**Background**

We lease grounds-care machines to sports clubs, schools and golf courses. Many have one groundsman for several pitches. They need an autonomous sports field mower: a driverless battery machine that mows a pitch, returns to its dock and starts again next day.

**Goals**

- Cut 635 mm wide, with the height set remotely from 25 mm or less to 110 mm or more, without scalping humps.
- Run 5 hours on a charge at a mean draw of 800 W, and mow 10,000 m² in that time.
- Drive at 5 km/h. Climb a 15 degree grass slope and hold there when stopped.
- Turn round within a 2.5 m circle without tearing turf.
- Bring the blade to rest within 2 s of a stop or a loss of supply.
- Keep blade tips below 96.5 m/s wherever ANSI B71 applies. Customers elsewhere want a faster setting for heavy rough.
- Stop blade and wheels when either end touches a person or a post, with no software in that chain.

**Constraints**

- At most 1,500 mm long, 950 mm wide and 1,100 mm high, for club gates and our vans. At most 200 kg.
- Our dock has two contacts 128 mm apart, 430 mm above the ground, and gives 28 A at 48 V. The machine drives in forwards.
- Navigation uses two survey antennas with 5/8-11 UNC threads, at least 550 mm apart, with a clear view of the sky.
- It works outdoors in rain: IPX4.
- One person must be able to push a dead machine.
- Fuses and electronics must be reachable without tools and without disturbing the antennas.
- 400 machines a year.

# The design

## What a pitch asks of the machine

I budget 170 kg, or 1,668 N. A 15 degree slope pulls back with 432 N, and soft turf at 8% rolling resistance adds 129 N: 561 N in all. With 10% overlap a lane is 0.57 m wide, so 10,000 m² in 5 hours needs 3.5 km/h. The energy is 800 W x 5 h = 4 kWh.

## Placing a 635 mm cut inside the gate

1. **One blade between the axles.** A deck ahead of the wheels follows edges better. End to end, though, the 684 mm deck, a 316 mm drive tyre, a 432 mm caster circle and two 64 mm bumper gaps make 1,560 mm, which is too long. Between the axles the machine is 1,330 mm long.

2. **One 635 mm blade, not two of 340 mm.** Two would need a second motor and brake or a belt, and about 5,200 rpm for the same 93 m/s at the tip.

3. **Two driven rear wheels and two front casters.** Steering comes from the difference in wheel speed. The machine turns about the middle of its rear axle, and its front corner sweeps 1.14 m. A steered axle with 40 degrees of lock would need a circle of about 3.5 m. Four fixed driven wheels would scrub the turf.

## Wheels that climb, hold and let go

4. **A 750 W motor and 30:1 reducer per wheel.** The slope needs 561 N x 0.158 m / 2 = 44 N m per wheel. The motor gives 2.39 x 30 x 0.9 = 64.5 N m continuously, and 100 rpm on a 316 mm tyre is 6 km/h. The 130 N m peak exceeds the reducer's 90 N m rating. With two thirds of the weight on the rear, however, a tyre slips at about 556 N x 0.8 x 0.158 m = 70 N m. At 200 kg that becomes 83 N m, and a climb loads the rear further, so the drivers must limit the torque to 90 N m at the wheel; the model has no such limit yet.

5. **A separate axle carries the wheel.** The 25 mm C45 shaft runs in two 6205 bearings, so the reducer's hollow output sees torque only. At three times the static load, the outer bearing takes 1,670 x 79 / 45 = 2,930 N, against about 7,800 N static capacity.

6. **Spring brakes with hand release.** Each 4 N m brake holds 120 N m at the wheel, and the slope asks 34. Two pull knobs behind the drive box free the wheels for pushing.

## Blade speed and stopping

7. **Direct drive with a locked limit.** A 2 kW motor carries the blade on its own shaft. The driver ships locked at 2,800 rpm: pi x 0.635 x 2,800 / 60 = 93 m/s. The 3,200 rpm setting for heavy rough reaches 106 m/s, and only we can release it.

8. **A 12 N m spring brake in the motor.** From 3,200 rpm, 0.054 kg m² x 335 rad/s / 12 N m = 1.5 s, with no supply needed.

9. **A hardened 42CrMo4 blade, 60 x 5 mm.** At 3,200 rpm each half pulls 0.71 kg x 0.158 m x 335² = 12.6 kN. Across the bore's 35 x 5 mm net section that is 72 MPa. Bending from the 6 mm crank adds an estimated 280 MPa, still to be tested.

## A deck that stays level and gives way

10. **A parallelogram lift.** A deck hinged at one end would tilt the blade as the height changes. Here two cross shafts 300 mm apart carry 170 mm arms. At the lowest cut the pins hang 142 mm below the shafts, so shorter arms than that cannot reach it. One self-locking actuator turns the rear shaft through a 78 mm crank. The 290 N deck asks 290 x 166 / 72 = 670 N, or about 710 N with arms and bars, of its 1,200 N.

11. **Float in two stages.** Each corner can rise 10 mm on its own sprung hanger. Then the actuator's base pin slides up to 20 mm in its slot and the whole deck rises. Four 124 mm rollers start this on a hump.

12. **A closed steel guard.** The deck has a 2.5 mm top and a 3 mm skirt that ends 5 mm below the cutting edge. A bolted plug closes the rear opening. At the top setting 122 mm stays open below the skirt, enough for a foot: side guards must bar it, proved with a foot probe.

## Frame, contact and dock

13. **Two 30 x 30 x 2 mm S355 rails under a 3 mm floor.** With the whole weight midway along the 884 mm wheelbase, each rail sees 184 N m. Over 1,865 mm³ that is 99 MPa standing still, against a yield of 355 MPa, with no help counted from the floor. Bumps at 200 kg and fatigue at the welds must still be worked out.

14. **Sprung bumpers at both ends.** Both are 853 mm wide, like the machine over its rear tyres: at 726 mm in front and 760 mm behind, the tyres would stand 63 and 46 mm outside them on each side. Each has 24 mm of stroke and trips inductive switches after about 3 mm. Their relays lie in series with the drivers' enable lines. Fully pressed, the front bumper still stands 4 mm ahead of the nose.

15. **Charging pins under the nose.** Two nickel-plated brass pins stand 128 mm apart and cover heights from 408 to 463 mm, so tyre squash does not lose the dock.

## Keeping rain out and the antennas still

16. **A hood split at its ridge.** A one-piece hood would be trapped by the sensor arch. The front half comes off by two rubber latches and uncovers fuses, drivers, board and computer. The 6 mm foam at its foot is squeezed to about 4.5 mm.

17. **A steel arch with two stays.** It puts the antennas 608 mm apart. Their tops are about level with the dome between them, and above everything else.

## Making 400 a year

- Frame, deck, bumpers and bodywork: laser-cut, folded or rolled sheet with sawn tube, welded and powder coated. Flanges need bend reliefs, and seats and threads are masked.
- Hood: 1.5 mm 5052 aluminium in flat facets, so it needs no forming tool.
- Shafts, hubs, housings, sockets and pins: turned. Stay clamps: milled from 6061.
- Dome: a moulded ASA base, because posts, visor and ribs come in one shot, under a vacuum-formed cap.
- Bought: two 48 V, 2 kWh packs, motors with brakes, reducers, drivers, contactors, actuator, wheels, rollers, bearings, antennas, lidar and latches.

## Cables

- Wheel motor leads pass from the closed drive box through floor grommets.
- The deck cable hangs in a loop for the lift and enters by a gland.
- Sensor head cables run down inside the arch legs and unplug under the floor.

## Assembly and service

1. Weld and coat the frame; press in the arch bushes.
2. Fit lamps, console parts and contact plate.
3. Press in the caster bearings, bolt on the front beam, then fit drives and casters.
4. Hang the lift, raise the deck into it and level it by the four hanger nuts.
5. Fit electronics, packs and harness, then the bumpers.
6. Latch the rear hood, seat the arch, latch the front hood.
7. Fit rear wheels and blade; test the stop chain and the speed lock.

## Check against the brief

The changes called for are not yet in the model that follows, and all of them hold up its release.

- Cutting width 635 mm: met. Height 20 to 127 mm: met.
- No scalping: to be tested, with the rollers in their lower holes. In the upper ones they sit 8 mm above the skirt's edge and lift nothing. In the top 20 mm of actuator stroke I count only on the hangers' 10 mm.
- 5 hours at 800 W: to be tested with new packs, whose full 4 kWh it uses with no reserve; missed with old ones. They fade to about 80%, which is 3.2 kWh or 4 hours, so 4 / 0.8 = 5 kWh must be fitted, under a higher hood, as there is no room beside them and too little above.
- 10,000 m²: to be tested; the speed is there.
- 5 km/h: met, 6. Slope: met on torque and brakes; at 200 kg they need 52 of 64.5 N m and 40 of 120. To hold, the rear tyres need a grip of tan 15° / (2/3) = 0.40, and more facing downhill. Wet grass may give less, so grippier tyres or more weight on them must be worked out, then tested.
- Turning circle: met, 2.27 m, or 2.47 m while a caster points straight outwards; with the bumper moved forward 2.48 m, to be measured. Turf wear: to be tested.
- Blade stop: met by calculation, 1.5 s. The other 0.5 s must cover the delay of relay and brake and a hot, worn lining, to be tested.
- Tip speed: met as shipped, 93 m/s. A machine released to 3,200 rpm misses ANSI B71, and other markets' rules must be checked before any release.
- Touch stop: the chain has no software, but coverage is missed. Both bumpers span the rear tyres, but after reversing the caster tyres stand 110 mm ahead of the front one until they swing round. A foot or a person lying down passes under their lower edges, 296 mm up in front and 219 mm behind, so both faces must reach lower. A push on the far end of a bumper is to be tested, as its slides must not jam. The remaining 21 mm of stroke stops the machine from 0.25 m/s only, so it must be slowed first. Lidar and camera do that in software; safety-rated scanners must take it over, with wheel drivers that have a safe speed limit. The front bumper, with nose and charging pins, must move forward to stay ahead of swung casters that trail 24 mm less: 1,330 + (110 - 24) + 24 = 1,440 mm. With its ends swept back 20 mm the machine turns in 2 x √(1.164² + 0.427²) = 2.48 m.
- Size: met driving forwards, 1,330 x 853 x 980 mm, and 1,440 mm long after reversing. Missed with both casters swung outwards, 1,078 mm wide, so it must not turn in a gate. Each caster must move 46 mm inwards and trail 24 mm less, 1,078 - 2 x (46 + 24) = 938 mm, so that its tyre still clears the lowered deck. Tracking and stability across a slope must be worked out.
- Mass: open. The budget is 170 kg; my sum of the pieces is nearer 182 kg, to be weighed. Packs a quarter larger take 36 / 4 = 9 of the remaining 18 kg. A longer front end, deeper bumpers, scanners, side guards and any ballast must keep within the other 9, which is not yet shown.
- Dock: met with the pins where they are, to be tried again once nose and bumper have moved forward. Ready next day: met, as 5 kWh / (28 A x 48 V) is 3.7 hours, plus the taper at the end. Antenna spacing: met, 608 mm; their view of the sky past the dome is to be tested. IPX4: to be tested.
- Pushing: to be tested on the level, missed on a slope. With both knobs pulled it takes about 130 N on level turf, plus the drag of the reducers. On a slope it would run away, so a lever that brakes when let go must replace the knobs. Its place by the pusher's hand and its pull on both brakes must be worked out.
- Access: met but for the console. The fuses and electronics lie under the hood, and the vision module under the dome's cap. Plain heads on the cap's four screws would need a key, so each carries a 12 mm knob, and the head plate is only 92 mm wide to let fingers reach the rear two. Closed by hand, the cap has yet to pass the rain test. The packs need the arch unbolted first. So does the console's hatch, which is screwed on behind the rear hood; the screen's four M4 screws must become hand screws, to open the console from outside.
- 400 a year: not shown. The processes above suit about 8 a week, but the hours of welding and assembly per machine must be worked out.
- The blade leaves 109 mm uncut along a fence, because the tyres stand outside it.

design.py (build123d, millimetres) builds the pieces and their assembly, and ends with product, the parts list, where each made piece names the folder of its shop programs. Part 1 of 5:

FILE: design.py
"""Autonomous sports field mower: two driven rear wheels, two casters and one 635 mm blade in a lifting deck.

x points to the machine's left, y to the rear, z up; the origin is on the ground under the rear axle.
Of a pair, copy 1 is the left one; of four, front left, front right, rear left, rear right.
"""
import math
from functools import cache

from build123d import *
from build123d.topology import SkipClean


SIDES = (1, -1)
UP, DOWN, FORE, AFT, LEFT, RIGHT = (0, 0, 1), (0, 0, -1), (0, -1, 0), (0, 1, 0), (1, 0, 0), (-1, 0, 0)
CLEAR = {3: 3.4, 4: 4.5, 5: 5.5, 6: 6.6, 8: 9, 10: 11, 12: 13}  # clearance holes
SKIN, PANEL, PLATE = 1.5, 2, 3  # sheet gauges
SEAM = 0.1  # root gap of a weld
EDGE_BREAK = 0.3  # on all laser-cut edges in metal, by brushing the blank (the forks are tumbled); drawn square
CLINCH = {4: 5.4, 5: 6.4, 6: 8.7}  # holes for self-clinching nuts
FOAM, FOAM_GAP = 6, 4  # seals and pads: as cut, and squeezed

# Chassis
FLOOR_Z = 368
UNDER = FLOOR_Z - PLATE
RAIL, RAIL_WALL, RAIL_R, RAIL_X, RAIL_END, KNEE_Y = 30, 2, 3, 250, 174, -775
RAIL_Z, CROSS_Y = UNDER - RAIL / 2, -300
OUTRIGGER, OUTRIGGER_Z = [(330, -450), (364, -370), (364, -272), (348, -195)], 320
FLOOR_EDGE = [(142, -777), (295, -739), *OUTRIGGER, (294, 104), (266, RAIL_END), (252, 208, 6), (230, 229, 6)]
BOX_X, BOX_T, BOX_Y, BOX_Z, BOX_LIP = 260, 5, (-60, 100), 100, 22  # drive box
RAIL_ROOM = 0.7  # round the rails in the notches of the drive box's walls, filled with seam sealant
BELLY_SCREWS = [(x, y) for y in (BOX_Y[0] + 15, BOX_Y[1] - 15) for x in (-220, 0, 220)]

# Rear wheels: 13 x 6.50-6 turf tyres. Places along the axle are measured from the machine's middle.
REAR_R, REAR_W, WIDTH = 158, 150, 853
REAR_X = (WIDTH - REAR_W) / 2
RIM_DISC, LUG_R, DRIVE_BOLT_R, DRIVE_PILOT = 3, 50, 44, 60
AXLE_D, AXLE_FROM, SEAT_AT, BEARING_GAP, HUB_AT = 25, 226, 265, 30, 325
AXLE_KEYS = [(6, 28, 20, 16.5), (8, 32, AXLE_D, 126)]  # DIN 6885: width, length, shaft, middle from the axle's end
HUB_FACE, HUB_FLANGE, HUB_SEAT, HOUSING_PILOT = 27, 12, 48, BOX_T + 3  # the pilot passes the drive plate and enters the reducer
HOUSING_SCREWS, REDUCER_SCREWS = (DRIVE_BOLT_R, 4, 45), (DRIVE_BOLT_R, 2)  # radius, count, first angle
HEAD_ROOM = 13  # in the axle housing, over the reducer's own two screws
RELEASE_X, RELEASE_ARM, RELEASE_PULL = 57, 54, 14  # hand release of the wheel brakes
REDUCTION = 30

# Casters: 4.10/3.50-4 tyres
CASTER_X, CASTER_Y, FRONT_R, TRAIL = 323, -968, 132, 84
FORK_Z, FORK_W, FORK_T, FORK_Y = 290, 144, 5, (-42, 54)
CASTER_TUBE_Z, CASTER_TUBE_H, CASTER_TUBE_D, CASTER_HUB = 296, 126, 54, 70
STEM_BEARINGS, STEM_BEARING_W, STEM_PILOT = (297, 393), 12, 28
ARM_ANGLE = math.degrees(math.atan2(CASTER_X - RAIL_X, KNEE_Y - CASTER_Y))
ARM_REACH = math.hypot(CASTER_X - RAIL_X, KNEE_Y - CASTER_Y)
ARM_BOLTS, COLLAR_T = (52, 82), 6  # from the stem's axis
ARM_END, ARM_COPE = 23, CASTER_TUBE_D + 2 * SEAM  # sawn so far short of the stem's axis, and coped to the caster tube
BEAM_ROOM = 5  # between the beam and each caster tube, for the arm's weld
BEAM_Z, BEAM_T, BEAM_Y = UNDER - RAIL, 4, -1010

# Bumpers; their own origin is the middle of the face, level with the top of the beam behind it
BUMPER_GAP, BUMPER_TRAVEL, BUMPER_TOP = 64, 24, 8.3
BUMPER_BOLT_X, BUMPER_BOLT_Y = 126, 32
SPRING_X, SWITCH_X, SPRING_DROP = 72, 97, 20  # springs, switches and slides lie in one plane, at half the face's height
SLIDE_T, SLIDE_W, GUIDE_Y, FLAG_SCREWS = 5, 20, 121, [(0, 75), (0, 87)]
SLIDE_TOP, SLIDE_UNDER = SLIDE_T / 2 - SPRING_DROP, -SLIDE_T / 2 - SPRING_DROP
BEAM_WINDOW, GUIDE_WINDOW = (SLIDE_W + 4, SLIDE_T + 1), (SLIDE_W + 16, SLIDE_T + 1)  # a corner hit may skew the bumper by 5.5 degrees
SWITCH_REACH, SWITCH_TAIL, SWITCH_GAP = 11, 17, 1  # behind and ahead of the beam's face; to the flag
TAIL_Y, TAIL_Z, TAIL_X, TAIL_BEAM = 192, 262, 155, (570, 40, 32)  # length, height, depth

# Deck, about its own axis; heights are those at the top setting
DECK_Y, DECK_R, DECK_Z, DECK_T, SKIRT_Z, BAND_H = -410, 339, 228, 2.5, 122, 19
CUT_HIGH, CUT_LOW, SWATH = 127, 20, 635
BLADE_RPM, TIP_LIMIT = (2400, 2800, 3200), 96.5
LOCKED_RPM = max(n for n in BLADE_RPM if math.pi * SWATH * n / 60000 <= TIP_LIMIT)  # the blade driver's limit as shipped
BLADE_W, BLADE_T, BLADE_CRANK, BLADE_BEVEL, BLADE_EDGE, BLADE_PINS = 60, 5, 6, 25, 110, 28
SAIL, SAIL_RISE = (150, 44), 30  # the trailing corner of each end, bent up
BLADE_TIP, BLADE_LAND = math.sqrt((SWATH / 2) ** 2 - (BLADE_W / 2) ** 2), 0.5
BLADE_Z = CUT_HIGH + BLADE_CRANK + BLADE_T
ADAPTER_FLANGE, ADAPTER_H = 10, 26
WELL_R, WELL_Z, WELL_T = 155, 190, 4
MOTOR_R, MOTOR_BOLT_R = 90, 112
CHUTE_Y, PLUG_SCREWS, PLUG_ANGLE, PLUG_BOLT = 322, [(-60, 235), (60, 235)], 25, (21.5, 162)  # the bolt's angle from the rear, and its height
COVER_ANGLE, COVER_TURN, WASH_PORT, WASH_SCREW = 12.5, 4, (-270, 14), 26  # on the right side
HANGER_X, HANGER_SPAN, HANGER_D, LUG_Z, LUG_T, LUG_GAP = 179.5, 300, 20, 241, 4, 21
LUG_TAB = (-18, 2)  # in a slot of the deck's top
HANGER_FOOT, COLLAR_Z, HANGER_LIFT, TRUNNION_D, TRUNNION_X, WASHER_T, BUFFER_T = LUG_Z - 10, 259.5, 10, 22, 168, 2.5, 8
ROLLER_Z, ROLLER_D, ROLLER_W, BRACKET_Z = 172, 124, 60, (152, 212)
ROLLERS = [(333, -195, -229, -160), (352, 138, 78, 172)]  # bracket face x, axle y, bracket from y to y

# Deck lift
PIN_Z, PIN_HOLE, PIVOT_D, ARM_L, ARM_DIP, ARM_W, ARM_T, ARM_X = 298, 10.3, 14, 170, 12, 36, 6, 193
BAR_X, BAR_EYE, TRUNNION_BORE = ARM_X + ARM_T + 1.3, PIVOT_D + 0.1, 12.5
PIVOT_END = BAR_X + ARM_T + 0.5
SEAT_Z, BUFFER_Z = PIN_Z - TRUNNION_D / 2 - WASHER_T, PIN_Z + TRUNNION_D / 2 + WASHER_T
SHORT_GRIP = LUG_GAP + 2 * LUG_T + 1.4  # with room for the weldment and its coat
LIFT_Z = PIN_Z + ARM_L * math.sin(math.radians(ARM_DIP))
PIN_Y = [DECK_Y - HANGER_SPAN / 2, DECK_Y + HANGER_SPAN / 2]
LIFT_Y = [y - ARM_L * math.cos(math.radians(ARM_DIP)) for y in PIN_Y]
SWING = math.degrees(math.asin((LIFT_Z - PIN_Z + CUT_HIGH - CUT_LOW) / ARM_L)) - ARM_DIP
BLOCK_X, BLOCK_T, BLOCK_SCREW = 212, 12, 18
BLOCK_THREAD = 16
CRANK_L, CRANK_R, ACTUATOR_L, FLOAT = 78, 56, 235, 20
STROKE = 2 * CRANK_L * math.sin(math.radians(SWING / 2))
ROD_Y, ACTUATOR_Z = LIFT_Y[1] - STROKE / 2, LIFT_Z + CRANK_L * math.cos(math.radians(SWING / 2))
ACTUATOR_Y = ROD_Y - ACTUATOR_L

# Hood and bulkhead: corners of the facets
HOOD_Z, RIDGE, HOOD_FOOT_X, HOOD_NOSE, HOOD_TAIL = FLOOR_Z + 4.5, (263, -201, 582), 344, (227, -788, 524), (222, 104, 546)
HOOD_NOTCH, HOOD_SCREW = (150, -742), (201, -747)
RECESS = [(-439, HOOD_Z), (-333, 517), (-292, 517), (-264, HOOD_Z)]  # y, z
BULK_FOOT, BULK_TOP, BULK_CORNER = (142, -775, FLOOR_Z), (160, -803, 517), (292, -738, FLOOR_Z)
LAMP, LAMP_SIZE, LAMP_TILT, LAMP_SCREW = (218, 446), (28, 138), 27, 28  # x, z of its middle
VENTS, VENT_X, VENT_L = (462, 474, 486), 82, 60
WHIP = (137, -764)
LEDGE_FOAM, WING_FOAM = 3, 2.5  # squeezed to 2 and to about 1.7
HOOD_GAP, HOOD_LAP = 1.2, 16  # the front half lifts off by itself, along a seam from the recess to the ridge
LOCATOR_Y, LOCATOR_X, LOCATOR_Z = (-620, -60), (195, 240), 10  # in the sides; behind and inside the end wall; height of the nose
LOCATOR_T, LOCATOR_TAB = 5, (10, 18)  # the tab stands in a slot of the floor
LATCH_Y, LATCH_PIVOT, LATCH_GRIP, KEEPER_RAMP = (-688, -10), (-21.5, 22), 80, 15  # pivot: up and out from the hood's edge
BULB = 8.2  # from the middle of a latch's bulb to the keeper that it presses on

# Nose
NOSE_REAR, NOSE_FRONT, NOSE_EAVE, NOSE_Z = (58, -780, 559), (49, -1032, 535), (80, -1046, 512), 498
TRAY_Z, KEEL_Z, CONTACT, SLEEVE_H = 479.5, 454, (64, -1034), 30
TRAY_SCREWS, CHARGE_X = [(s * x, y) for x, y in ((63, -975), (72, -850)) for s in SIDES], 25
CONTACT_SCREWS, CONTACT_NOTCH = [(s * 30, y) for y in (-1032, -998) for s in SIDES], (48, -1003)

# Console
CONSOLE_X, CONSOLE = 225, [(126, 611), (180, 611), (227, 411), (227, FLOOR_Z)]  # y, z
CONSOLE_Y, CONSOLE_Z = CONSOLE[0]
BUTTON, HINGE_X, HINGE_AXIS, FLAP_X, FLAP_Z = (186, 153), 100, (147, 618), 150, 616
SCREEN_DOWN, SCREEN_SCREWS = 85, [(x, y) for x in (-96, 96) for y in (-45, 45)]
HATCH_Z, HATCH_SCREWS = 455, [(x, y) for x in (-160, 160) for y in (-50, 50)]
RAIN = (-125, 596)

# Arch, stays and sensor head
ARCH_X, ARCH_Y, ARCH_Z, ARCH_FOOT, ARCH_D, ARCH_BEND, TUBE_WALL = 324, -321, 852, 306, 33.7, 85, 2
SOCKET_D, SOCKET_WALL, SOCKET_Z, SOCKET_BOLT_Z = 63.5, 4, (305, 477), 343
SOCKET_H, SOCKET_HOLE, LEG_HOLE, FOOT_HOLE, LEG_BORE = SOCKET_Z[1] - SOCKET_Z[0], CLEAR[8], 9.5, 11, ARCH_D + 0.9  # room for the tube's tolerance and coat
STAY_X, STAY_Y, STAY_D, STAY_BEND, STAY_RISE, STAY_TIP = 245, 146, 32, 48, 13, 24
STAY_SPAN = math.hypot(ARCH_X - STAY_X, STAY_Y - ARCH_Y)
CLAMP_Z, CLAMP_H, CLAMP_R, CLAMP_T, CLAMP_SLIT, CLAMP_STAY = 664, 76, 27, 23, 0.4, 43
CLAMP_OUTLINE = [(-CLAMP_R, 0), (72, 0), (86, 62), (40, CLAMP_H), (-CLAMP_R, CLAMP_H)]
CLAMP_SCREWS, CLAMP_SINK, CLAMP_BLEND = [(42, 8), (42, 65), (74, 55)], 6, 12
HEAD_Z, HEAD_X, HEAD_W, HEAD_H, HEAD_BOLT_X, SADDLE_X = 881, 329, 54, 23, 192, 79
POST_X, POST_H, COAX_X, COAX_Y = 304, 33, 258, 12
HEAD_LEADS, LEAD_HOLE = [(-22, 0), (22, 0), (-60, COAX_Y), (60, COAX_Y)], 12
LIDAR_Y, LIDAR_SCREWS = -63, [(x, y) for x in (-18, 18) for y in (-24, 24)]  # Livox Mid-360: 36 x 48, M3
DOME_Y, DOME_Z, DOME_R, DOME_BASE, RING_T, CAP_H, CAP_WALL, VISOR_Y, CAMERA_X = -17, 12, 107.5, 37, 8, 38, 2.2, -92, 41
DOME_WALL, DRAFT, CAP_KNUCKLE = 3, 1.5, 33
BRIM_BLEND, DOME_LEAD = DOME_WALL / 2, 8  # between the visor and the brim over it; the cables' holes in the floor
DOME_FEET = [(x, y) for x in (-38, 38) for y in (-63, 44)]
MODULE_POSTS = [(x, y) for x in (-45, 45) for y in (-32, 32)]
LID_R, LID_GAP = 76, 0.8  # circle of the lid's screws; its 1 mm gasket as squeezed

# Under the hood: middle x, y and the spacing of the screws along x and y
PACK, PACK_Y, STRAP_X, STRAP_FOOT = (380, 188, 150), -125, 110, 17
DRIVERS = [(130, y, 136, 70) for y in (-445, -545, -645)]  # left wheel, right wheel, blade
BUS, FUSE, BRANCH = (125, -368, 130, 0), (-150, -362, 90, 0), (-55, -362, 54, 0)
CONTACTORS = [(-85, -415, 56, 0), (-165, -415, 56, 0)]  # main, charge
CONVERTER, COMPUTER = (-130, -483, 126, 44), (-125, -692, 126, 70)
BOARD, BOARD_SIZE, BOARD_RISE, GUARD_SCREW = (-130, -583, 122, 92), (130, 100, 1.6), 9, 80
GROMMETS = {"left motor": (215, -22), "right motor": (215, 22), "tail": (-215, 50)}  # into the closed drive box
CONSOLE_ENTRY, FRONT_ENTRY, LEG_ENTRY, DECK_GLAND = (-110, 185), (-40, -752), (286, -490), (34, -368)  # sealed on their cables
BOARD_PLUGS = {**{name: (x, 40) for name, x in {"stop": -48, "key": -37.5, "switch 3": -26, "switch 4": -14.5, "packs": -2, "coil 2": 13, "coil 1": 28.5, "supply": 45.5}.items()},
               **{name: (x, -40) for name, x in {"lamp 2": -50, "computer": -39, "switch 2": -27, "switch 1": -17.5, "lamp 1": -9, "drivers": 6, "actuator": 27, "dock": 46}.items()}}
WALL_GROMMET = (-110, 315)  # x, z
SPRING = dict(wire=2, outer=20, active_coils=10, free_length=76, fitted_length=BUMPER_GAP - PLATE)
HANGER_SPRING = dict(wire=1.6, outer=19, active_coils=5, free_length=34, fitted_length=SEAT_Z - COLLAR_Z)

# Turned pieces: rows of (diameter, length) from z = 0, outside and then inside; diameter 0 is solid
TURNED = {
    "caster_tube": ([(CASTER_TUBE_D, CASTER_TUBE_H)], [(46.98, 13), (42, 84), (46.98, 29)]),
    "stem": ([(STEM_PILOT, 2 * FORK_T), (34, 4), (31, 3), (24.98, 107.5)], [(0, 96.5), (8.5, 8), (10, 20)]),  # slides through its bearings
    "stem_spacer": ([(31, 37), (41, 10), (31, 37)], [(25.3, 84)]),  # its collar keeps it in line for the stem
    "hub_spacer": ([(16, CASTER_HUB - 16)], [(12.2, CASTER_HUB - 16)]),
    "fork_spacer": ([(17, 32)], [(12.2, 32)]),
    "axle_housing": ([(DRIVE_PILOT - 0.02, HOUSING_PILOT), (106, 10), (66, 59)], [(51.98, HOUSING_PILOT + 15), (45, BEARING_GAP), (51.98, 24)]),
    "axle": ([(19.98, 33), (31, 6), (AXLE_D + 0.01, 107.5)], [(0, 118.5), (8.5, 8), (10, 20)]),
    "axle_spacer": ([(32, BEARING_GAP)], [(25.2, BEARING_GAP)]),
    "hub": ([(34, 1), (40, HUB_FACE - HUB_FLANGE - 1), (122, HUB_FLANGE), (40, 33)], [(25.04, HUB_SEAT), (33, 12)]),
    "lift_shaft": ([(19.95, 13), (25, 2 * BLOCK_X - 2.4), (19.95, 13)], []),
    "hanger": ([(HANGER_D, COLLAR_Z - 4 - HANGER_FOOT), (28, 4), (15.2, SEAT_Z - HANGER_LIFT - COLLAR_Z), (12, 39.5), (9.6, 3), (12, 25)], []),
    "trunnion": ([(TRUNNION_D, ARM_X - 0.3 - TRUNNION_X), (PIVOT_D - 0.05, PIVOT_END - ARM_X + 0.3)], [(0, PIVOT_END - TRUNNION_X - 17), (6.8, 4.5), (8, 12.5)]),
    "short_pin": ([(16, 3), (9.94, SHORT_GRIP), (8, 1.1), (9.94, 2.6)], []),
    "roller_sleeve": ([(24, 3), (16, 49)], [(10.2, 52)]),
    "blade_adapter": ([(80, ADAPTER_FLANGE), (46, ADAPTER_H - ADAPTER_FLANGE)], [(25.04, ADAPTER_H)]),
    "slide_bush": ([(15, BUMPER_TOP - PLATE - SLIDE_TOP)], [(8.5, BUMPER_TOP - PLATE - SLIDE_TOP)]),
    "spring_peg": ([(15, 14)], []),
    "end_washer": ([(30, 5)], [(10.5, 5)]),
    "rail_sleeve": ([(13.9, RAIL)], [(CLEAR[8], RAIL)]),
    "socket": ([(SOCKET_D, SOCKET_H)], [(56.5, 23), (SOCKET_D - 2 * SOCKET_WALL, SOCKET_H - 46), (56.5, 23)]),
    "socket_bush": ([(60, 6), (56.6, 22)], [(LEG_BORE, 28)]),
    "foot_bush": ([(60, 6), (56.6, 22), (55.2, 30)], [(LEG_BORE, 58)]),
    "stay_plug": ([(27.8, 16)], [(8, 16)]),
    "arch_boss": ([(20, HEAD_Z - PLATE - ARCH_Z - ARCH_D / 2)], [(8, HEAD_Z - PLATE - ARCH_Z - ARCH_D / 2)]),
    "post": ([(12, PLATE), (38, POST_H), (12.5, 4), (15.875, 12)], []),  # 5/8-11 UNC antenna mount
    "contact_sleeve": ([(18, SLEEVE_H)], [(14, SLEEVE_H)]),
    "insulator": ([(18, 2), (13.9, SLEEVE_H + 2.5)], [(11, SLEEVE_H + 4.5)]),
    "contact_pin": ([(16, 55), (10.8, SLEEVE_H + 4), (6.2, 2.5), (8, 10.5)], []),
}


# ---------------------------------------------------------------- sketching and sheet-metal features

def sin(a):
    return math.sin(math.radians(a))


def cos(a):
    return math.cos(math.radians(a))


def frame(origin, z=UP, x=None):
    """A work plane; its x lies across the machine unless z does."""
    z = Vector(z).normalized()
    x = Vector(x or (AFT if abs(z.X) > 0.99 else LEFT))
    return Plane(Vector(origin), (x - z * x.dot(z)).normalized(), z)


def facet(a, b, c):
    a, b, c = map(Vector, (a, b, c))
    return frame(a, (b - a).cross(c - a))


def meet(a, b, c):
    """The corner that three planes share."""
    n, d = [p.z_dir for p in (a, b, c)], [p.z_dir.dot(p.origin) for p in (a, b, c)]
    return (n[1].cross(n[2]) * d[0] + n[2].cross(n[0]) * d[1] + n[0].cross(n[1]) * d[2]) / n[0].dot(n[1].cross(n[2]))


def at_x(x):
    return Plane.YZ.offset(x)


def at_y(y):
    return Plane.XZ.offset(-y)


def at_z(z):
    return Plane.XY.offset(z)


def across(p, side=-1):
    """The same point on that side of the machine."""
    p = tuple(p)
    return (p[0] * side, *p[1:])


def both(points):
    """A symmetric outline from its left half."""
    return [*points, *(across(p) for p in reversed(points))]


def pattern(x, y, dx, dy):
    return sorted({(x + i * dx / 2, y + j * dy / 2) for i in SIDES for j in SIDES})


def circle_of(r, count, start=0):
    return [(r * cos(start + 360 * k / count), r * sin(start + 360 * k / count)) for k in range(count)]


def rounded_face(corners):
    """A face from (point, corner radius) pairs."""
    ends = []
    for (a, _), (p, r), (b, _) in zip(corners[-1:] + corners, corners, corners[1:] + corners[:1]):
        u, v = (a - p).normalized(), (b - p).normalized()
        half = u.get_angle(v) / 2
        back = r * cos(half) / sin(half)
        ends.append((p + u * back, p + (u + v).normalized() * (r / sin(half) - r), p + v * back) if r else (p, None, p))
    edges = []
    for (a, mid, b), (c, _, _) in zip(ends, ends[1:] + ends[:1]):
        edges += [Edge.make_three_point_arc(a, mid, b)] if mid is not None else []
        edges += [Edge.make_line(b, c)] if (c - b).length > 1e-6 else []
    return Face(Wire(edges))


def sketch(points, plane=Plane.XY):
    """A closed outline of (x, y) or (x, y, corner radius) on a plane."""
    return rounded_face([(plane.from_local_coords(tuple(p[:2])), p[2] if len(p) > 2 else 0) for p in points])


def oblong(w, h, r=0, at=(0, 0)):
    return [(at[0] + i * w / 2, at[1] + j * h / 2, r) for i, j in ((-1, -1), (1, -1), (1, 1), (-1, 1))]


def pad(points, depth, plane=Plane.XY, mode=Mode.ADD):
    """Extrudes an outline along its plane's normal."""
    extrude(sketch(points, plane), depth, dir=plane.z_dir, mode=mode)


def window(points, plane=Plane.XY, depth=8):
    """Cuts an outline through a sheet that lies on the plane."""
    pad(points, 2 * depth, plane.offset(-depth), Mode.SUBTRACT)


def bosses(d, points, height, plane=Plane.XY, mode=Mode.ADD):
    with Locations(plane.offset(height / 2)), Locations(*points):
        Cylinder(d / 2, abs(height), mode=mode)


def holes(d, points, plane=Plane.XY, depth=8):
    """Holes that reach depth to both sides of the plane."""
    bosses(d, points, 2 * depth, plane.offset(-depth), Mode.SUBTRACT)


def spin(points, mode=Mode.ADD):
    """Revolves an outline of (radius, z) about Z."""
    revolve(sketch(points, Plane.XZ), Axis.Z, mode=mode)


def flange(a, b, way, r=0):
    """A flange on the edge a-b, with that radius on its free corners."""
    a, b, way = Vector(a), Vector(b), Vector(way)
    return [a, b, (*(b + way), r), (*(a + way), r)]


def along(a, b, distance):
    return Vector(a) + (Vector(b) - Vector(a)).normalized() * distance


def fold(t, outward, *facets, radius=None):
    """Folded sheet. Each facet lists its corners (x, y, z, corner radius) on the show face, the metal lies behind it,
    and the first looks outward. A facet whose edge lies on an edge of an earlier one is bent from it."""
    radius = radius or t
    loops = [[[Vector(*tuple(p)[:3]), (*p, 0)[3]] for p in f] for f in facets]
    sides = lambda f: list(zip(f, f[1:] + f[:1]))
    normal = lambda f: sum((p[0].cross(q[0]) for p, q in sides(f)), Vector()).normalized()
    on = lambda p, a, b: (p - a).length + (p - b).length - (a - b).length < 1e-7
    if normal(loops[0]).dot(Vector(outward)) < 0:
        loops[0].reverse()
    bends = []
    for k, child in enumerate(loops[1:], 1):
        j, a, b, c, d = next((j, a, b, c, d) for j in range(k) for a, b in sides(loops[j]) for c, d in sides(child) if on(c[0], a[0], b[0]) and on(d[0], a[0], b[0]))
        parent, e = loops[j], (b[0] - a[0]).normalized()
        if (d[0] - c[0]).dot(e) > 0:
            child.reverse()
            c, d = d, c
        for end, corner, way in ((d, a, -1), (c, b, 1)):  # a shorter flange stands between two reliefs
            if (end[0] - corner[0]).length > 1e-6:
                deep, wide = normal(parent).cross(e) * (radius + 2 * t), e * way * t
                relief = [[end[0], 0], [end[0] + deep, 0], [end[0] + deep + wide, 0], [end[0] + wide, 0]]
                i = next(i for i, p in enumerate(parent) if p is corner) + (way < 0)
                parent[i:i] = relief[::way]
                a, b = (relief[0], b) if way < 0 else (a, relief[0])
        bends.append((parent, child, a, b, c, d, e, normal(parent), normal(child)))
    normals, solids = [normal(f) for f in loops], []
    for parent, child, a, b, c, d, e, n, m in bends:
        angle, inward = n.get_angle(m), n.cross(e)
        convex = m.dot(inward) < 0
        arm = radius + t if convex else radius
        back, root = arm * math.tan(math.radians(angle / 2)), a[0]

        def slid(loop, p, step, way):  # how far along the bend a side edge crosses the bend's tangent line
            q = loop[(next(i for i, v in enumerate(loop) if v is p) + step) % len(loop)][0]
            return (p[0] - root + (q - p[0]) * (back / (q - p[0]).dot(way))).dot(e)

        start = max(slid(parent, a, -1, inward), slid(child, d, 1, e.cross(m)))
        stop = min(slid(parent, b, 1, inward), slid(child, c, -1, e.cross(m)))
        a[0], b[0], d[0], c[0] = (root + e * s + way * back for way in (inward, e.cross(m)) for s in (start, stop))
        section = Face(Wire.make_polygon([a[0], b[0], b[0] - n * t, a[0] - n * t]))
        solids.append(Solid.revolve(section, angle, Axis(a[0] + n * (-arm if convex else arm), n.cross(m))))
    solids += [Solid.extrude(rounded_face(f), n * -t) for f, n in zip(loops, normals)]
    return solids[0].fuse(*solids[1:], tol=1e-4).clean()


def contour(rows, inside=False, chamfer=0.5):
    """(radius, z) along stepped diameters, with the outer corners chamfered."""
    points, z, way = [], 0, -1 if inside else 1
    for k, (d, length) in enumerate(rows):
        steps = [way * (d - rows[i][0]) / 2 if 0 <= i < len(rows) else 9 for i in (k - 1, k + 1)]
        a, b = (min(chamfer, length / 4) if s > 1.2 and d else 0 for s in steps)
        points += [(d / 2 - way * a, z)] * bool(a) + [(d / 2, z + a), (d / 2, z + length - b)] + [(d / 2 - way * b, z + length)] * bool(b)
        z += length
    return points


def turn(outside, inside=(), chamfer=0.5):
    """Revolves stepped diameters about Z."""
    length = sum(row[1] for row in outside)
    spin(contour(outside, chamfer=chamfer) + contour(inside or [(0, length)], True, chamfer)[::-1])


def spun(points):
    with BuildPart() as part:
        spin(points)
    return part.part


def turned(name):
    with BuildPart() as part:
        turn(*TURNED[name])
    return part.part


def plate(points, t, drilled=()):
    """A flat piece from z = 0 to t, with (diameter, places) of its holes."""
    with BuildPart() as part:
        pad(points, t)
        for d, places in drilled:
            holes(d, places, depth=t)
    return part.part


def handed(part, side):
    return part if side > 0 else mirror(part, Plane.YZ)


# ---------------------------------------------------------------- planes of the bodywork (left side, looking outward)

TOP_FRONT = facet(HOOD_NOSE, RIDGE, across(RIDGE))
TOP_REAR = facet(RIDGE, HOOD_TAIL, across(HOOD_TAIL))
CREASE_FOOT = (HOOD_FOOT_X, RIDGE[1], HOOD_Z)
SIDE_FRONT = facet(HOOD_NOSE, CREASE_FOOT, RIDGE)
SIDE_REAR = facet(RIDGE, CREASE_FOOT, HOOD_TAIL)
BULK_FRONT = facet(BULK_FOOT, BULK_TOP, across(BULK_FOOT))
BULK_SIDE = facet(BULK_FOOT, BULK_CORNER, BULK_TOP)
NOSE_TOP = facet(NOSE_FRONT, NOSE_REAR, across(NOSE_REAR))
NOSE_SLOPE = facet(NOSE_FRONT, NOSE_EAVE, NOSE_REAR)
NOSE_BROW = facet(NOSE_EAVE, NOSE_FRONT, across(NOSE_FRONT))
NOSE_SKIRT = frame(NOSE_EAVE, (NOSE_SLOPE.z_dir.X, NOSE_SLOPE.z_dir.Y, 0), UP)
CONSOLE_SLOPE = facet((0, *CONSOLE[1]), (0, *CONSOLE[2]), (-1, *CONSOLE[2]))
SCREEN = frame(along((0, *CONSOLE[1]), (0, *CONSOLE[2]), SCREEN_DOWN), CONSOLE_SLOPE.z_dir)
HATCH = frame((0, CONSOLE_Y, HATCH_Z), FORE)


def on_top(x, y):
    return frame(meet(TOP_FRONT, at_x(x), at_y(y)), TOP_FRONT.z_dir)


def on_bulkhead(x, z):
    return frame(meet(BULK_FRONT, at_x(x), at_z(z)), BULK_FRONT.z_dir)


def lamp_plane(side):
    origin = meet(BULK_SIDE, at_x(LAMP[0]), at_z(LAMP[1]))
    level = Vector(UP).cross(BULK_SIDE.z_dir).normalized()
    x = level * cos(LAMP_TILT) + BULK_SIDE.z_dir.cross(level) * sin(LAMP_TILT)
    return frame(across(origin, side), across(BULK_SIDE.z_dir, side), across(x * side, side))


def latch_planes(k, side):
    """The latch's pivot, with z level and with z square to the hood's side; y points up."""
    wall = (SIDE_FRONT, SIDE_REAR)[k]
    out = Vector(wall.z_dir.X, wall.z_dir.Y, 0).normalized()
    pivot = meet(wall, at_y(LATCH_Y[k]), at_z(HOOD_Z)) + Vector(0, 0, LATCH_PIVOT[0]) + out * LATCH_PIVOT[1]
    x = Vector(UP).cross(Vector(across(out, side)))
    stand_off = (pivot - wall.origin).dot(wall.z_dir)
    return frame(across(pivot, side), across(out, side), x), frame(across(pivot, side), across(wall.z_dir, side), x), stand_off


def recess_corners():
    return [meet(SIDE_FRONT.offset(-SKIN), at_y(y), at_z(z - 0.4)) for y, z in RECESS]


def arm_point(distance):
    """On the left front arm, so far from the caster's stem."""
    return CASTER_X - distance * sin(ARM_ANGLE), CASTER_Y + distance * cos(ARM_ANGLE)


STRAP_SCREWS = pattern(0, PACK_Y, 2 * STRAP_X, 2 * (PACK[1] + PANEL + STRAP_FOOT))
BLOCK_SCREWS = [p for y in LIFT_Y for p in pattern(0, y, 2 * BLOCK_X + BLOCK_T, 2 * BLOCK_SCREW)]
DRIVER_SCREWS = [p for unit in DRIVERS for p in pattern(*unit)]
UNIT_SCREWS = [p for unit in (BUS, FUSE, BRANCH, *CONTACTORS, CONVERTER, COMPUTER) for p in pattern(*unit)]
GUARD_SCREWS = pattern(*BOARD[:2], 2 * GUARD_SCREW, 0)
FLOOR_NUTS = DRIVER_SCREWS + UNIT_SCREWS + GUARD_SCREWS
BASE_SCREWS, LEAF_SCREWS = ([(s * HINGE_X + dx, HINGE_AXIS[0] + dy) for s in SIDES for dx in (-10, 10)] for dy in (-12, 13))
RAIN_SCREWS, LID_SCREWS = pattern(*RAIN, 36, 0), circle_of(LID_R, 4, 45)
LOOM, FRONT_PAIR = circle_of(7, 6), [(4 * s, 0) for s in SIDES]  # cables side by side in a grommet
CHARGE_ENTRIES = [on_bulkhead(s * CHARGE_X, NOSE_Z + 12) for s in SIDES]


# ---------------------------------------------------------------- chassis

def make_floor():
    with BuildPart() as part:
        pad(both(FLOOR_EDGE), PLATE, at_z(UNDER))
        top = at_z(FLOOR_Z)
        holes(SOCKET_D + 0.4, pattern(0, ARCH_Y, 2 * ARCH_X, 0), top)
        holes(CLEAR[8], pattern(0, STAY_Y, 2 * STAY_X, 0), top)
        holes(CLEAR[6], BLOCK_SCREWS, top)
        holes(CLINCH[6], STRAP_SCREWS, top)
        holes(CLINCH[5], FLOOR_NUTS, top)
        holes(4.2, pattern(*BOARD), top)  # clinch standoffs
        holes(32, [*GROMMETS.values(), CONSOLE_ENTRY], top)
        holes(20, [FRONT_ENTRY], top)
        holes(20.4, [DECK_GLAND], top)  # M20 cable gland
        holes(16.4, [across(LEG_ENTRY, s) for s in SIDES], top)  # M16 panel sockets
        window(oblong(330, 84, 20, (0, BOX_Y[0] + 52)), top)  # over the closed drive box
        window(oblong(9, 100, 2, (0, LIFT_Y[1])), top)  # the lift crank's slot
        for place in locator_places():
            window(oblong(LOCATOR_TAB[1] - LOCATOR_TAB[0] + 0.2, LOCATOR_T + 0.2, at=(sum(LOCATOR_TAB) / 2, 0)), frame(place.position, UP, place.x_axis.direction))
    return part.part


def square_tube(length, mitre, drilled, d):
    """Along X from 0, where it is mitred."""
    with BuildPart() as part:
        pad(oblong(RAIL, RAIL, RAIL_R), length + 10, at_x(-10))
        pad(oblong(RAIL - 2 * RAIL_WALL, RAIL - 2 * RAIL_WALL, RAIL_R - RAIL_WALL), length + 10, at_x(-10), Mode.SUBTRACT)
        split(bisect_by=frame((0, 0, 0), (cos(mitre), -sin(mitre), 0), UP))
        if drilled:
            holes(d, drilled, depth=RAIL)
    return part.part


RAILS = {"rail": (RAIL_END - KNEE_Y, -ARM_ANGLE / 2, [(STAY_Y - KNEE_Y, RAIL_X - STAY_X)], 14),
         "front_arm": (ARM_REACH - ARM_END, -ARM_ANGLE / 2, [(ARM_REACH - d, 0) for d in ARM_BOLTS], 14),
         "cross_tube": (2 * RAIL_X - RAIL, 0, [], 0)}


def make_rail():
    return square_tube(*RAILS["rail"])


def make_front_arm():
    """Its coped end is welded all round to the caster tube."""
    with BuildPart() as part:
        add(square_tube(*RAILS["front_arm"]))
        holes(ARM_COPE, [(ARM_REACH, 0)], depth=RAIL)
    return part.part


def make_cross_tube():
    return square_tube(*RAILS["cross_tube"])


def outrigger(side):
    a, b, c, d = ((*p, UNDER) for p in OUTRIGGER)
    low = lambda p, z=OUTRIGGER_Z: (*tuple(p)[:2], z)
    with BuildPart() as part:
        add(fold(PLATE, LEFT, [b, c, low(c), low(b)], [b, low(b), low(along(b, a, 38)), low(a, UNDER - 13), a],
                 [c, low(c), low(along(c, d, 26)), low(d, UNDER - 13), d]))
    return handed(part.part, side)


def make_left_outrigger():
    return outrigger(1)


def make_right_outrigger():
    return outrigger(-1)


def make_drive_plate():
    """Its origin is on the axle; x points to the rear, y up."""
    top, bottom = UNDER - RAIL - REAR_R, BOX_Z - REAR_R
    outline = [(-155, top), (-155, 26, 10), (BOX_Y[0] - 5, bottom, 10), (BOX_Y[1] + 5, bottom, 5), (BOX_Y[1] + 5, top)]
    return plate(outline, BOX_T, [(DRIVE_PILOT + 1, [(0, 0)]), (CLEAR[8], circle_of(*HOUSING_SCREWS)), (7, circle_of(*REDUCER_SCREWS, 90))])


def drive_wall(rear):
    x, notch, shoulder = BOX_X - SEAM, RAIL_X - RAIL / 2 - RAIL_ROOM, UNDER - RAIL - RAIL_ROOM
    wall = [(px, 0, z) for px, z in both([(x, BOX_Z), (x, shoulder), (notch, shoulder), (notch, UNDER)])]
    with BuildPart() as part:
        add(fold(PLATE if rear else PANEL, FORE, wall, flange(wall[0], wall[-1], (0, BOX_LIP, 0), 3)))
        holes(CLINCH[5], [(px, y - BOX_Y[0]) for px, y in BELLY_SCREWS[:3]], at_z(BOX_Z))
        if rear:
            holes(32, [across(WALL_GROMMET)], Plane.XZ)
            holes(12.3, pattern(0, REAR_R + RELEASE_ARM, 2 * RELEASE_X, 0), Plane.XZ)
    return part.part


def make_front_drive_wall():
    return drive_wall(rear=False)


def make_rear_drive_wall():
    return drive_wall(rear=True)


def make_belly_plate():
    """It laps all four walls of the drive box, and has a drain."""
    return plate(oblong(2 * (BOX_X + BOX_T), BOX_Y[1] - BOX_Y[0], 3, (0, sum(BOX_Y) / 2)), PLATE, [(CLEAR[5], BELLY_SCREWS), (4, [(0, 20)])])


def make_tail_bracket():
    """x points to the rear, y up; the two holes take the kits' hitch."""
    y, z, low, lip = TAIL_Y - BEAM_T, TAIL_Z - BEAM_T, TAIL_Z - TAIL_BEAM[1], TAIL_Y - TAIL_BEAM[2] - 1
    outline = [(BOX_Y[1], 205), (lip, low, 20), (y, low), (y, z, BEAM_T + 1), (lip, z), (BOX_Y[1] + 16, 325, 8), (BOX_Y[1], 325)]
    return plate(outline, BOX_T, [(13, [(122, 235), (122, 270)])])


def bumper_openings():
    """In a beam's face, for the bumper's switches and slides"""
    holes(12.3, pattern(0, -SPRING_DROP, 2 * SWITCH_X, 0), Plane.XZ)
    for s in SIDES:
        window(oblong(*BEAM_WINDOW, 0.5, (s * BUMPER_BOLT_X, -SPRING_DROP)), Plane.XZ)


def make_tail_beam():
    face = [(x, 0, z) for x, z in both([(TAIL_BEAM[0] / 2, 0), (TAIL_BEAM[0] / 2, -TAIL_BEAM[1])])]
    with BuildPart() as part:
        add(fold(BEAM_T, FORE, face, flange(face[0], face[-1], (0, TAIL_BEAM[2], 0), 6)))
        bumper_openings()
    return part.part


def make_latch_anchor():
    """Its origin is the latch's pivot; z points outward."""
    top, edge, x = UNDER - HOOD_Z - LATCH_PIVOT[0], -LATCH_PIVOT[1], 14
    ear = [(top, edge - 22), (top, edge), (9, edge), (9, 9, 8.5), (-9, 9, 8.5), (-9, edge - 22, 4)]
    with BuildPart() as part:
        add(fold(PANEL, AFT, [(x, *ear[0]), (x, *ear[1]), (-x, *ear[1]), (-x, *ear[0])], *([(s * x, *p) for p in ear] for s in SIDES)))
        holes(CLEAR[5], [(0, 0)], Plane.YZ, 20)
    return part.part


# ---------------------------------------------------------------- rear drives

def make_axle_housing():  # 6205 seats and a 40 x 52 seal
    with BuildPart() as part:
        turn(*TURNED["axle_housing"])
        holes(CLEAR[8], circle_of(*HOUSING_SCREWS), depth=HOUSING_PILOT + 10)
        holes(HEAD_ROOM, circle_of(*REDUCER_SCREWS), depth=HOUSING_PILOT + 10)
    return part.part


def key_depth(width):
    return {6: 3.5, 8: 4}[width]


def make_axle():
    with BuildPart() as part:
        turn(*TURNED["axle"])
        for width, length, d, z in AXLE_KEYS:
            pad(oblong(width, length, width / 2, (0, z)), 6, at_x(d / 2 - key_depth(width)), Mode.SUBTRACT)
    return part.part


KEYWAY = (8, AXLE_D / 2 + 3.3)  # DIN 6885, 8 x 7 key on a 25 mm shaft


def make_hub():
    with BuildPart() as part:
        turn(*TURNED["hub"])
        window(oblong(KEYWAY[1], KEYWAY[0], at=(KEYWAY[1] / 2, 0)), depth=60)
        holes(10, circle_of(LUG_R, 4), depth=30)
        holes(16, circle_of(*HOUSING_SCREWS), depth=30)  # for the housing's screws and their key
    return part.part


# ---------------------------------------------------------------- front axle and casters

def make_front_beam():
    """Its origin is the middle of its top front edge."""
    at = lambda x, y: (x, y - BEAM_Y, 0)
    nose, tip, end, heel, waist = at(158, BEAM_Y), at(305, -952), at(330, -935), at(306, -868), at(90, -948)
    flanges = [flange(along(nose, across(nose), 8), along(across(nose), nose, 8), (0, 0, -32), 3),
               flange(along(waist, across(waist), 12), along(across(waist), waist, 12), (0, 0, -22), 3)]
    for s in SIDES:
        flanges += [flange(across(along(nose, tip, 8), s), across(along(tip, nose, 22), s), (0, 0, -32), 3),
                    flange(across(along(waist, heel, 70), s), across(along(heel, waist, 55), s), (0, 0, -22), 3)]
    with BuildPart() as part:
        add(fold(BEAM_T, UP, both([nose, tip, end, (*heel, 6), waist]), *flanges))
        holes(CASTER_TUBE_D + 2 * BEAM_ROOM, pattern(0, CASTER_Y - BEAM_Y, 2 * CASTER_X, 0))
        holes(CLEAR[8], [across(at(*arm_point(d)), s)[:2] for d in ARM_BOLTS for s in SIDES])
        bumper_openings()
    return part.part


def make_collar():
    """A gusset, welded round the caster tube and along the top of the arm."""
    with BuildPart() as part:
        with BuildSketch():
            Circle(34)
            Polygon((10, -32), (96, -13), (96, 13), (10, 32), align=None)
        extrude(amount=COLLAR_T)
        fillet(part.edges().filter_by(Axis.Z).group_by(Axis.X)[-1], 10)
        holes(CASTER_TUBE_D + 0.3, [(0, 0)])
        holes(CLEAR[8], [(d, 0) for d in ARM_BOLTS])
    return part.part


def make_fork():
    """Its origin is on the stem's axis, in its top face."""
    x, (front, rear), drop, back = FORK_W / 2, FORK_Y, FORK_Z - FRONT_R, 2 * FORK_T + 1
    top = both([(x - back, front, 0), (x - back, front + back, 0), (x, front + back, 0), (x, rear, 0)])  # corners relieved for the brake
    leg = [(front + back, 0), (front + back, -back), (front, -back), (front, -28, 10), (TRAIL - 1, -drop - 30, 18), (TRAIL + 28, -drop - 14, 18), (rear, -back), (rear, 0)]
    with BuildPart() as part:
        add(fold(FORK_T, UP, top, *([(s * x, *p) for p in leg] for s in SIDES), flange(top[0], top[-1], (0, 0, -29), 2)))
        holes(STEM_PILOT + 0.3, [(0, 0)])
        holes(12.4, [(TRAIL, -drop)], Plane.YZ, FORK_W)
    return part.part


def make_fork_doubler():  # spreads the stem's moment under the fork's top
    return plate(oblong(104, 72, 20, (0, 5)), FORK_T, [(STEM_PILOT + 0.3, [(0, 0)])])


# ---------------------------------------------------------------- bumpers

def bumper(height, taper, end_height, kink, end, deck, lip=0):
    """A face with swept-back ends, under a top flange. With a lip, each end is turned in at its tip and along its lower edge."""
    top, low = BUMPER_TOP, BUMPER_TOP - height
    knee, under = (kink, 0, top - end_height - (height - end_height) * (end[0] - kink) / (end[0] - taper)), top - PLATE - 0.8
    corner = kink - 8
    face = both([(corner, 0, top), (corner, 0, top - 7), (kink, 0, top - 7), knee, *([(taper, 0, low)] if end_height < height else [])])
    step = along((kink, 0), end, 4)
    wing = [(kink, 0, top - 7), (step.X, step.Y, top - 7), (step.X, step.Y, under), (*end, under, 0 if lip else 2), (*end, top - end_height, 0 if lip else 2), knee]
    tip, inward = (*end, low), Vector(-end[1], end[0] - kink).normalized() * lip
    lips = [flange((*end, under), tip, (0, lip, 0), 2), flange(along(knee, tip, 12), along(tip, knee, 14), inward, 2)] if lip else []
    lid = both([(corner, 0, top), (corner, 7, top), (corner + 30, 7.5, top), (end[0], end[1] + 0.1, top), *((*p[:2], top, *p[2:]) for p in deck)])
    with BuildPart() as part:
        add(fold(PLATE, FORE, face, lid, *([across(p, s) for p in f] for f in (wing, *lips) for s in SIDES)))
        holes(CLEAR[8], pattern(0, BUMPER_BOLT_Y, 2 * BUMPER_BOLT_X, 0), at_z(top))
    return part.part


def make_front_bumper():
    return bumper(47, 205, 24, 305, (WIDTH / 2, 20), [(422, 31, 3), (212, 30, 30), (140, 60, 15)])


def make_rear_bumper():
    return bumper(51, 205, 51, 305, (WIDTH / 2, 24), [(422, 36, 3), (212, 27, 30), (150, 54, 15)], lip=15)

def coil(spring):
    return ring(spring["outer"] - 2 * spring["wire"], spring["outer"], spring["fitted_length"])


def make_bumper_spring():
    return coil(SPRING)


def make_slide_plate():
    """A tongue that runs in the beam's window and in its guide. Its head butts on the bumper's face, and its shoulders end the stroke."""
    shoulder, w = BUMPER_GAP - BUMPER_TRAVEL, SLIDE_W / 2
    outline = both([(w + 6, PLATE, 2), (w + 6, shoulder), (w, shoulder), (w, GUIDE_Y + 2), (w - 3, GUIDE_Y + 5)])
    return plate(outline, SLIDE_T, [(CLEAR[8], [(0, BUMPER_BOLT_Y)]), (5, FLAG_SCREWS)])


def make_slide_guide():
    top = both([(25, GUIDE_Y, -BEAM_T), (25, BUMPER_GAP + 2 * BEAM_T + 1, -BEAM_T, 3)])
    with BuildPart() as part:
        add(fold(PLATE, UP, top, flange(top[0], top[-1], (0, 0, -29), 3)))
        window(oblong(*GUIDE_WINDOW, 0.5, (0, -SPRING_DROP)), at_y(GUIDE_Y))
    return part.part


def switch_flag(side):
    """Screwed under the slide. At rest its nose bears on the beam and its wing stands before the switch."""
    z, nose, face, x = SLIDE_UNDER - PLATE, BUMPER_GAP + BEAM_T, BUMPER_GAP + SWITCH_REACH + SWITCH_GAP, SWITCH_X - BUMPER_BOLT_X
    wing = [(x - 12, face, z), (x + 12, face, z)]
    foot = [(10, nose, z), (10, nose + 25, z, 2), (x - 12, nose + 25, z, 2), *wing, (x + 12, face + 9, z), (x + 16, face + 9, z), (x + 16, nose, z)]
    with BuildPart() as part:
        add(fold(PLATE, DOWN, foot, flange(*wing, (0, 0, 16), 2)))
        holes(CLEAR[5], FLAG_SCREWS, at_z(z))
    return handed(part.part, side)


def make_left_flag():
    return switch_flag(1)


def make_right_flag():
    return switch_flag(-1)


# ---------------------------------------------------------------- deck

CHUTE_ANGLE = math.degrees(math.acos(CHUTE_Y / DECK_R))
RINGS = {"deck_skirt": (DECK_R - PLATE, DECK_Z - DECK_T - SKIRT_Z, CHUTE_ANGLE),  # inside radius, height, half the gap at the rear
         "deck_band": (DECK_R + SEAM, BAND_H, 0.02), "well_ring": (WELL_R - PLATE, DECK_Z - DECK_T - WELL_Z - WELL_T, 0.04),
         "plug_wall": (DECK_R, DECK_Z - SKIRT_Z - BAND_H - 0.5, 180 - PLUG_ANGLE), "side_cover": (DECK_R + SEAM, DECK_Z - DECK_T - SKIRT_Z - BAND_H - SEAM, 180 - COVER_ANGLE)}
PLUG_FOOT = DECK_Z - RINGS["plug_wall"][1]
WASH_SCREWS = pattern(*WASH_PORT, 0, 2 * WASH_SCREW)


def on_skirt(side, radius, z, end=1):
    """At one of the plug's two bolts; z points outward. end is -1 in the plug wall's own frame."""
    out = Vector(side * sin(PLUG_BOLT[0]), end * cos(PLUG_BOLT[0]), 0)
    return frame(out * radius + Vector(0, 0, z), out, UP)


def rolled(name, bolts=()):
    r, height, gap = RINGS[name]
    with BuildPart() as part:
        revolve(sketch(oblong(PLATE, height, at=(r + PLATE / 2, height / 2)), Plane.XZ.rotated((0, 0, 90 + gap))), Axis.Z, 360 - 2 * gap)
        for plane in bolts:
            holes(CLEAR[6], [(0, 0)], plane)
    return part.part


def make_deck_top():
    with BuildPart() as part:
        bosses(2 * DECK_R, [(0, 0)], DECK_T)
        split(bisect_by=at_y(CHUTE_Y))
        holes(2 * (WELL_R - PLATE), [(0, 0)])
        holes(CLINCH[6], PLUG_SCREWS + WASH_SCREWS)
        holes(10, [WASH_PORT])
        for x, y in pattern(0, 0, 2 * HANGER_X + sum(LUG_TAB), HANGER_SPAN):
            for s in SIDES:
                window(oblong(LUG_TAB[1] - LUG_TAB[0] + 0.4, LUG_T + 0.3, at=(x, y + s * (LUG_GAP + LUG_T) / 2)))
    return part.part


def make_well_floor():
    with BuildPart() as part:
        bosses(2 * WELL_R, [(0, 0)], WELL_T)
        holes(2 * MOTOR_R + 1, [(0, 0)])
        holes(CLEAR[8], circle_of(MOTOR_BOLT_R, 6))
        holes(10, circle_of(138, 4, 45))  # drains
    return part.part


def make_mulch_plug():
    x = DECK_R * sin(PLUG_ANGLE)
    with BuildPart() as part:
        pad(both([(x, 2 * DECK_R), (x, 285, 10), (80, 215, 10)]), PLATE)
        bosses(2 * (DECK_R + PLATE), [(0, 0)], PLATE, mode=Mode.INTERSECT)
        holes(CLEAR[6], PLUG_SCREWS)
    return part.part


def make_deck_lug():
    low, (a, b) = DECK_Z - LUG_Z, LUG_TAB
    tab = [(a, low), (a, low - DECK_T), (b, low - DECK_T), (b, low)]
    return plate([(-28, low), *tab, (13, low), (13, 13, 6), (-28, 13, 6)], LUG_T, [(10.6, [(0, 0)]), (8, [(-18, 0)])])


def skirt_x(y):
    return math.sqrt(DECK_R ** 2 - y * y)


def roller_bracket(k):
    """The same either way up, with two heights for the roller."""
    x, axle, front, rear = ROLLERS[k]
    h = (BRACKET_Z[1] - BRACKET_Z[0]) / 2
    reach = [max(skirt_x(front), skirt_x(front + PLATE)), max(skirt_x(rear), skirt_x(rear - PLATE))]
    with BuildPart() as part:
        add(fold(PLATE, LEFT, [(x, front, -h), (x, rear, -h), (x, rear, h), (x, front, h)],
                 *(flange((x, y, -h), (x, y, h), (to + SEAM - x, 0, 0)) for y, to in zip((front, rear), reach))))
        holes(10.5, pattern(axle, 0, 0, 2 * (sum(BRACKET_Z) / 2 - ROLLER_Z)), at_x(x))
    return part.part


def bracket_lid(k):
    x, _, front, rear = ROLLERS[k]
    with BuildPart() as part:
        pad([(200, front), (x, front, 6), (x, rear, 6), (200, rear)], PLATE)
        holes(2 * (DECK_R + SEAM), [(0, 0)])
    return part.part


def make_front_roller_bracket():
    return roller_bracket(0)


def make_rear_roller_bracket():
    return roller_bracket(1)


def make_front_bracket_lid():
    return bracket_lid(0)


def make_rear_bracket_lid():
    return bracket_lid(1)


def make_blade(ground=True):
    """Its origin is the middle of its top face; the cranked ends cut as it turns clockwise, seen from above, and their sails lift the grass."""
    tip, w = BLADE_TIP, BLADE_W / 2
    line = [(70, 0), (120, -BLADE_CRANK)]
    strip = lambda a, b: [(a[0], -w, a[1]), (b[0], -w, b[1]), (b[0], w, b[1]), (a[0], w, a[1])]
    heel, toe = Vector(tip - SAIL[0], w, -BLADE_CRANK), Vector(tip, w - SAIL[1], -BLADE_CRANK)
    end = [Vector(line[1][0], -w, -BLADE_CRANK), Vector(tip, -w, -BLADE_CRANK), toe, heel, Vector(line[1][0], w, -BLADE_CRANK)]
    corner = heel + Vector(SAIL[0] - 5, 0, 0).rotate(Axis((0, 0, 0), toe - heel), SAIL_RISE)
    opposite = lambda points: [(-p.X, -p.Y, p.Z) for p in points]
    with BuildPart() as part:
        add(fold(BLADE_T, UP, strip(across(line[0]), line[0]), *(strip(across(line[0], s), across(line[1], s)) for s in SIDES),
                 end, opposite(end), [heel, toe, corner], opposite([heel, toe, corner]), radius=2 * BLADE_T))
        holes(AXLE_D, [(0, 0)])  # reamed; it centres on the motor's shaft
        holes(CLEAR[8], pattern(0, 0, 2 * BLADE_PINS, 0))
        for s in SIDES if ground else ():
            edge = BLADE_LAND - BLADE_CRANK - BLADE_T
            wedge = [(-s * w, edge), (s * (12 - w), edge + 12 * sin(BLADE_BEVEL) / cos(BLADE_BEVEL)), (-s * w, edge + 6)]
            pad(wedge, s * (BLADE_EDGE + 5), at_x(s * (tip - BLADE_EDGE)), Mode.SUBTRACT)
    return part.part


def make_blade_adapter():
    with BuildPart() as part:
        turn(*TURNED["blade_adapter"])
        window(oblong(KEYWAY[1], KEYWAY[0], at=(KEYWAY[1] / 2, 0)), depth=ADAPTER_H)
        holes(8, pattern(0, 0, 0, 2 * BLADE_PINS), depth=20)
    return part.part


# ---------------------------------------------------------------- deck lift

def make_hanger():
    """An eye rod that slides in its trunnion. The nut on its M12 end levels that corner of the deck by 4 mm either way."""
    with BuildPart() as part:
        turn(*TURNED["hanger"])
        holes(PIN_HOLE, [(0, LUG_Z - HANGER_FOOT)], Plane.XZ, 15)
    return part.part


def make_trunnion():
    with BuildPart() as part:
        turn(*TURNED["trunnion"])
        holes(TRUNNION_BORE, [(0, HANGER_X - TRUNNION_X)], Plane.YZ, TRUNNION_D)
    return part.part


def make_hanger_spring():
    return coil(HANGER_SPRING)


def make_hanger_buffer():
    """The deck lands on four of these."""
    return ring(12.5, 24, BUFFER_T)


def make_lift_arm():
    with BuildPart() as part:
        with BuildSketch():
            SlotArc(Edge.make_three_point_arc((0, 0), (ARM_L / 2, -11), (ARM_L, 0)), ARM_W)
        extrude(amount=ARM_T)
        holes(25.3, [(0, 0)])
        holes(PIVOT_D + 2, [(ARM_L, 0)])  # reamed for a bush
    return part.part


def make_side_bar():
    """Its back dips between the two eyes."""
    half = [(26, 6, 30), (2, 18, 14), (-19, 4, 14), (-12, -14, 14), (30, -22, 60)]
    return plate(half + [(HANGER_SPAN - x, y, r) for x, y, r in reversed(half)], ARM_T, [(BAR_EYE, [(0, 0), (HANGER_SPAN, 0)])])


def make_crank():  # its half disc fills the wiper's slot at every height of the deck
    with BuildPart() as part:
        with BuildSketch():
            Circle(CRANK_R)
            Rectangle(CRANK_R, 2 * CRANK_R, align=(Align.MAX, Align.CENTER), mode=Mode.SUBTRACT)
            Circle(21)
            with Locations((CRANK_L / 2, 0)):
                SlotCenterToCenter(CRANK_L, 24)
        extrude(amount=ARM_T)
        holes(25.3, [(0, 0)])
        holes(12, [(CRANK_L, 0)])  # reamed for a bush
    return part.part
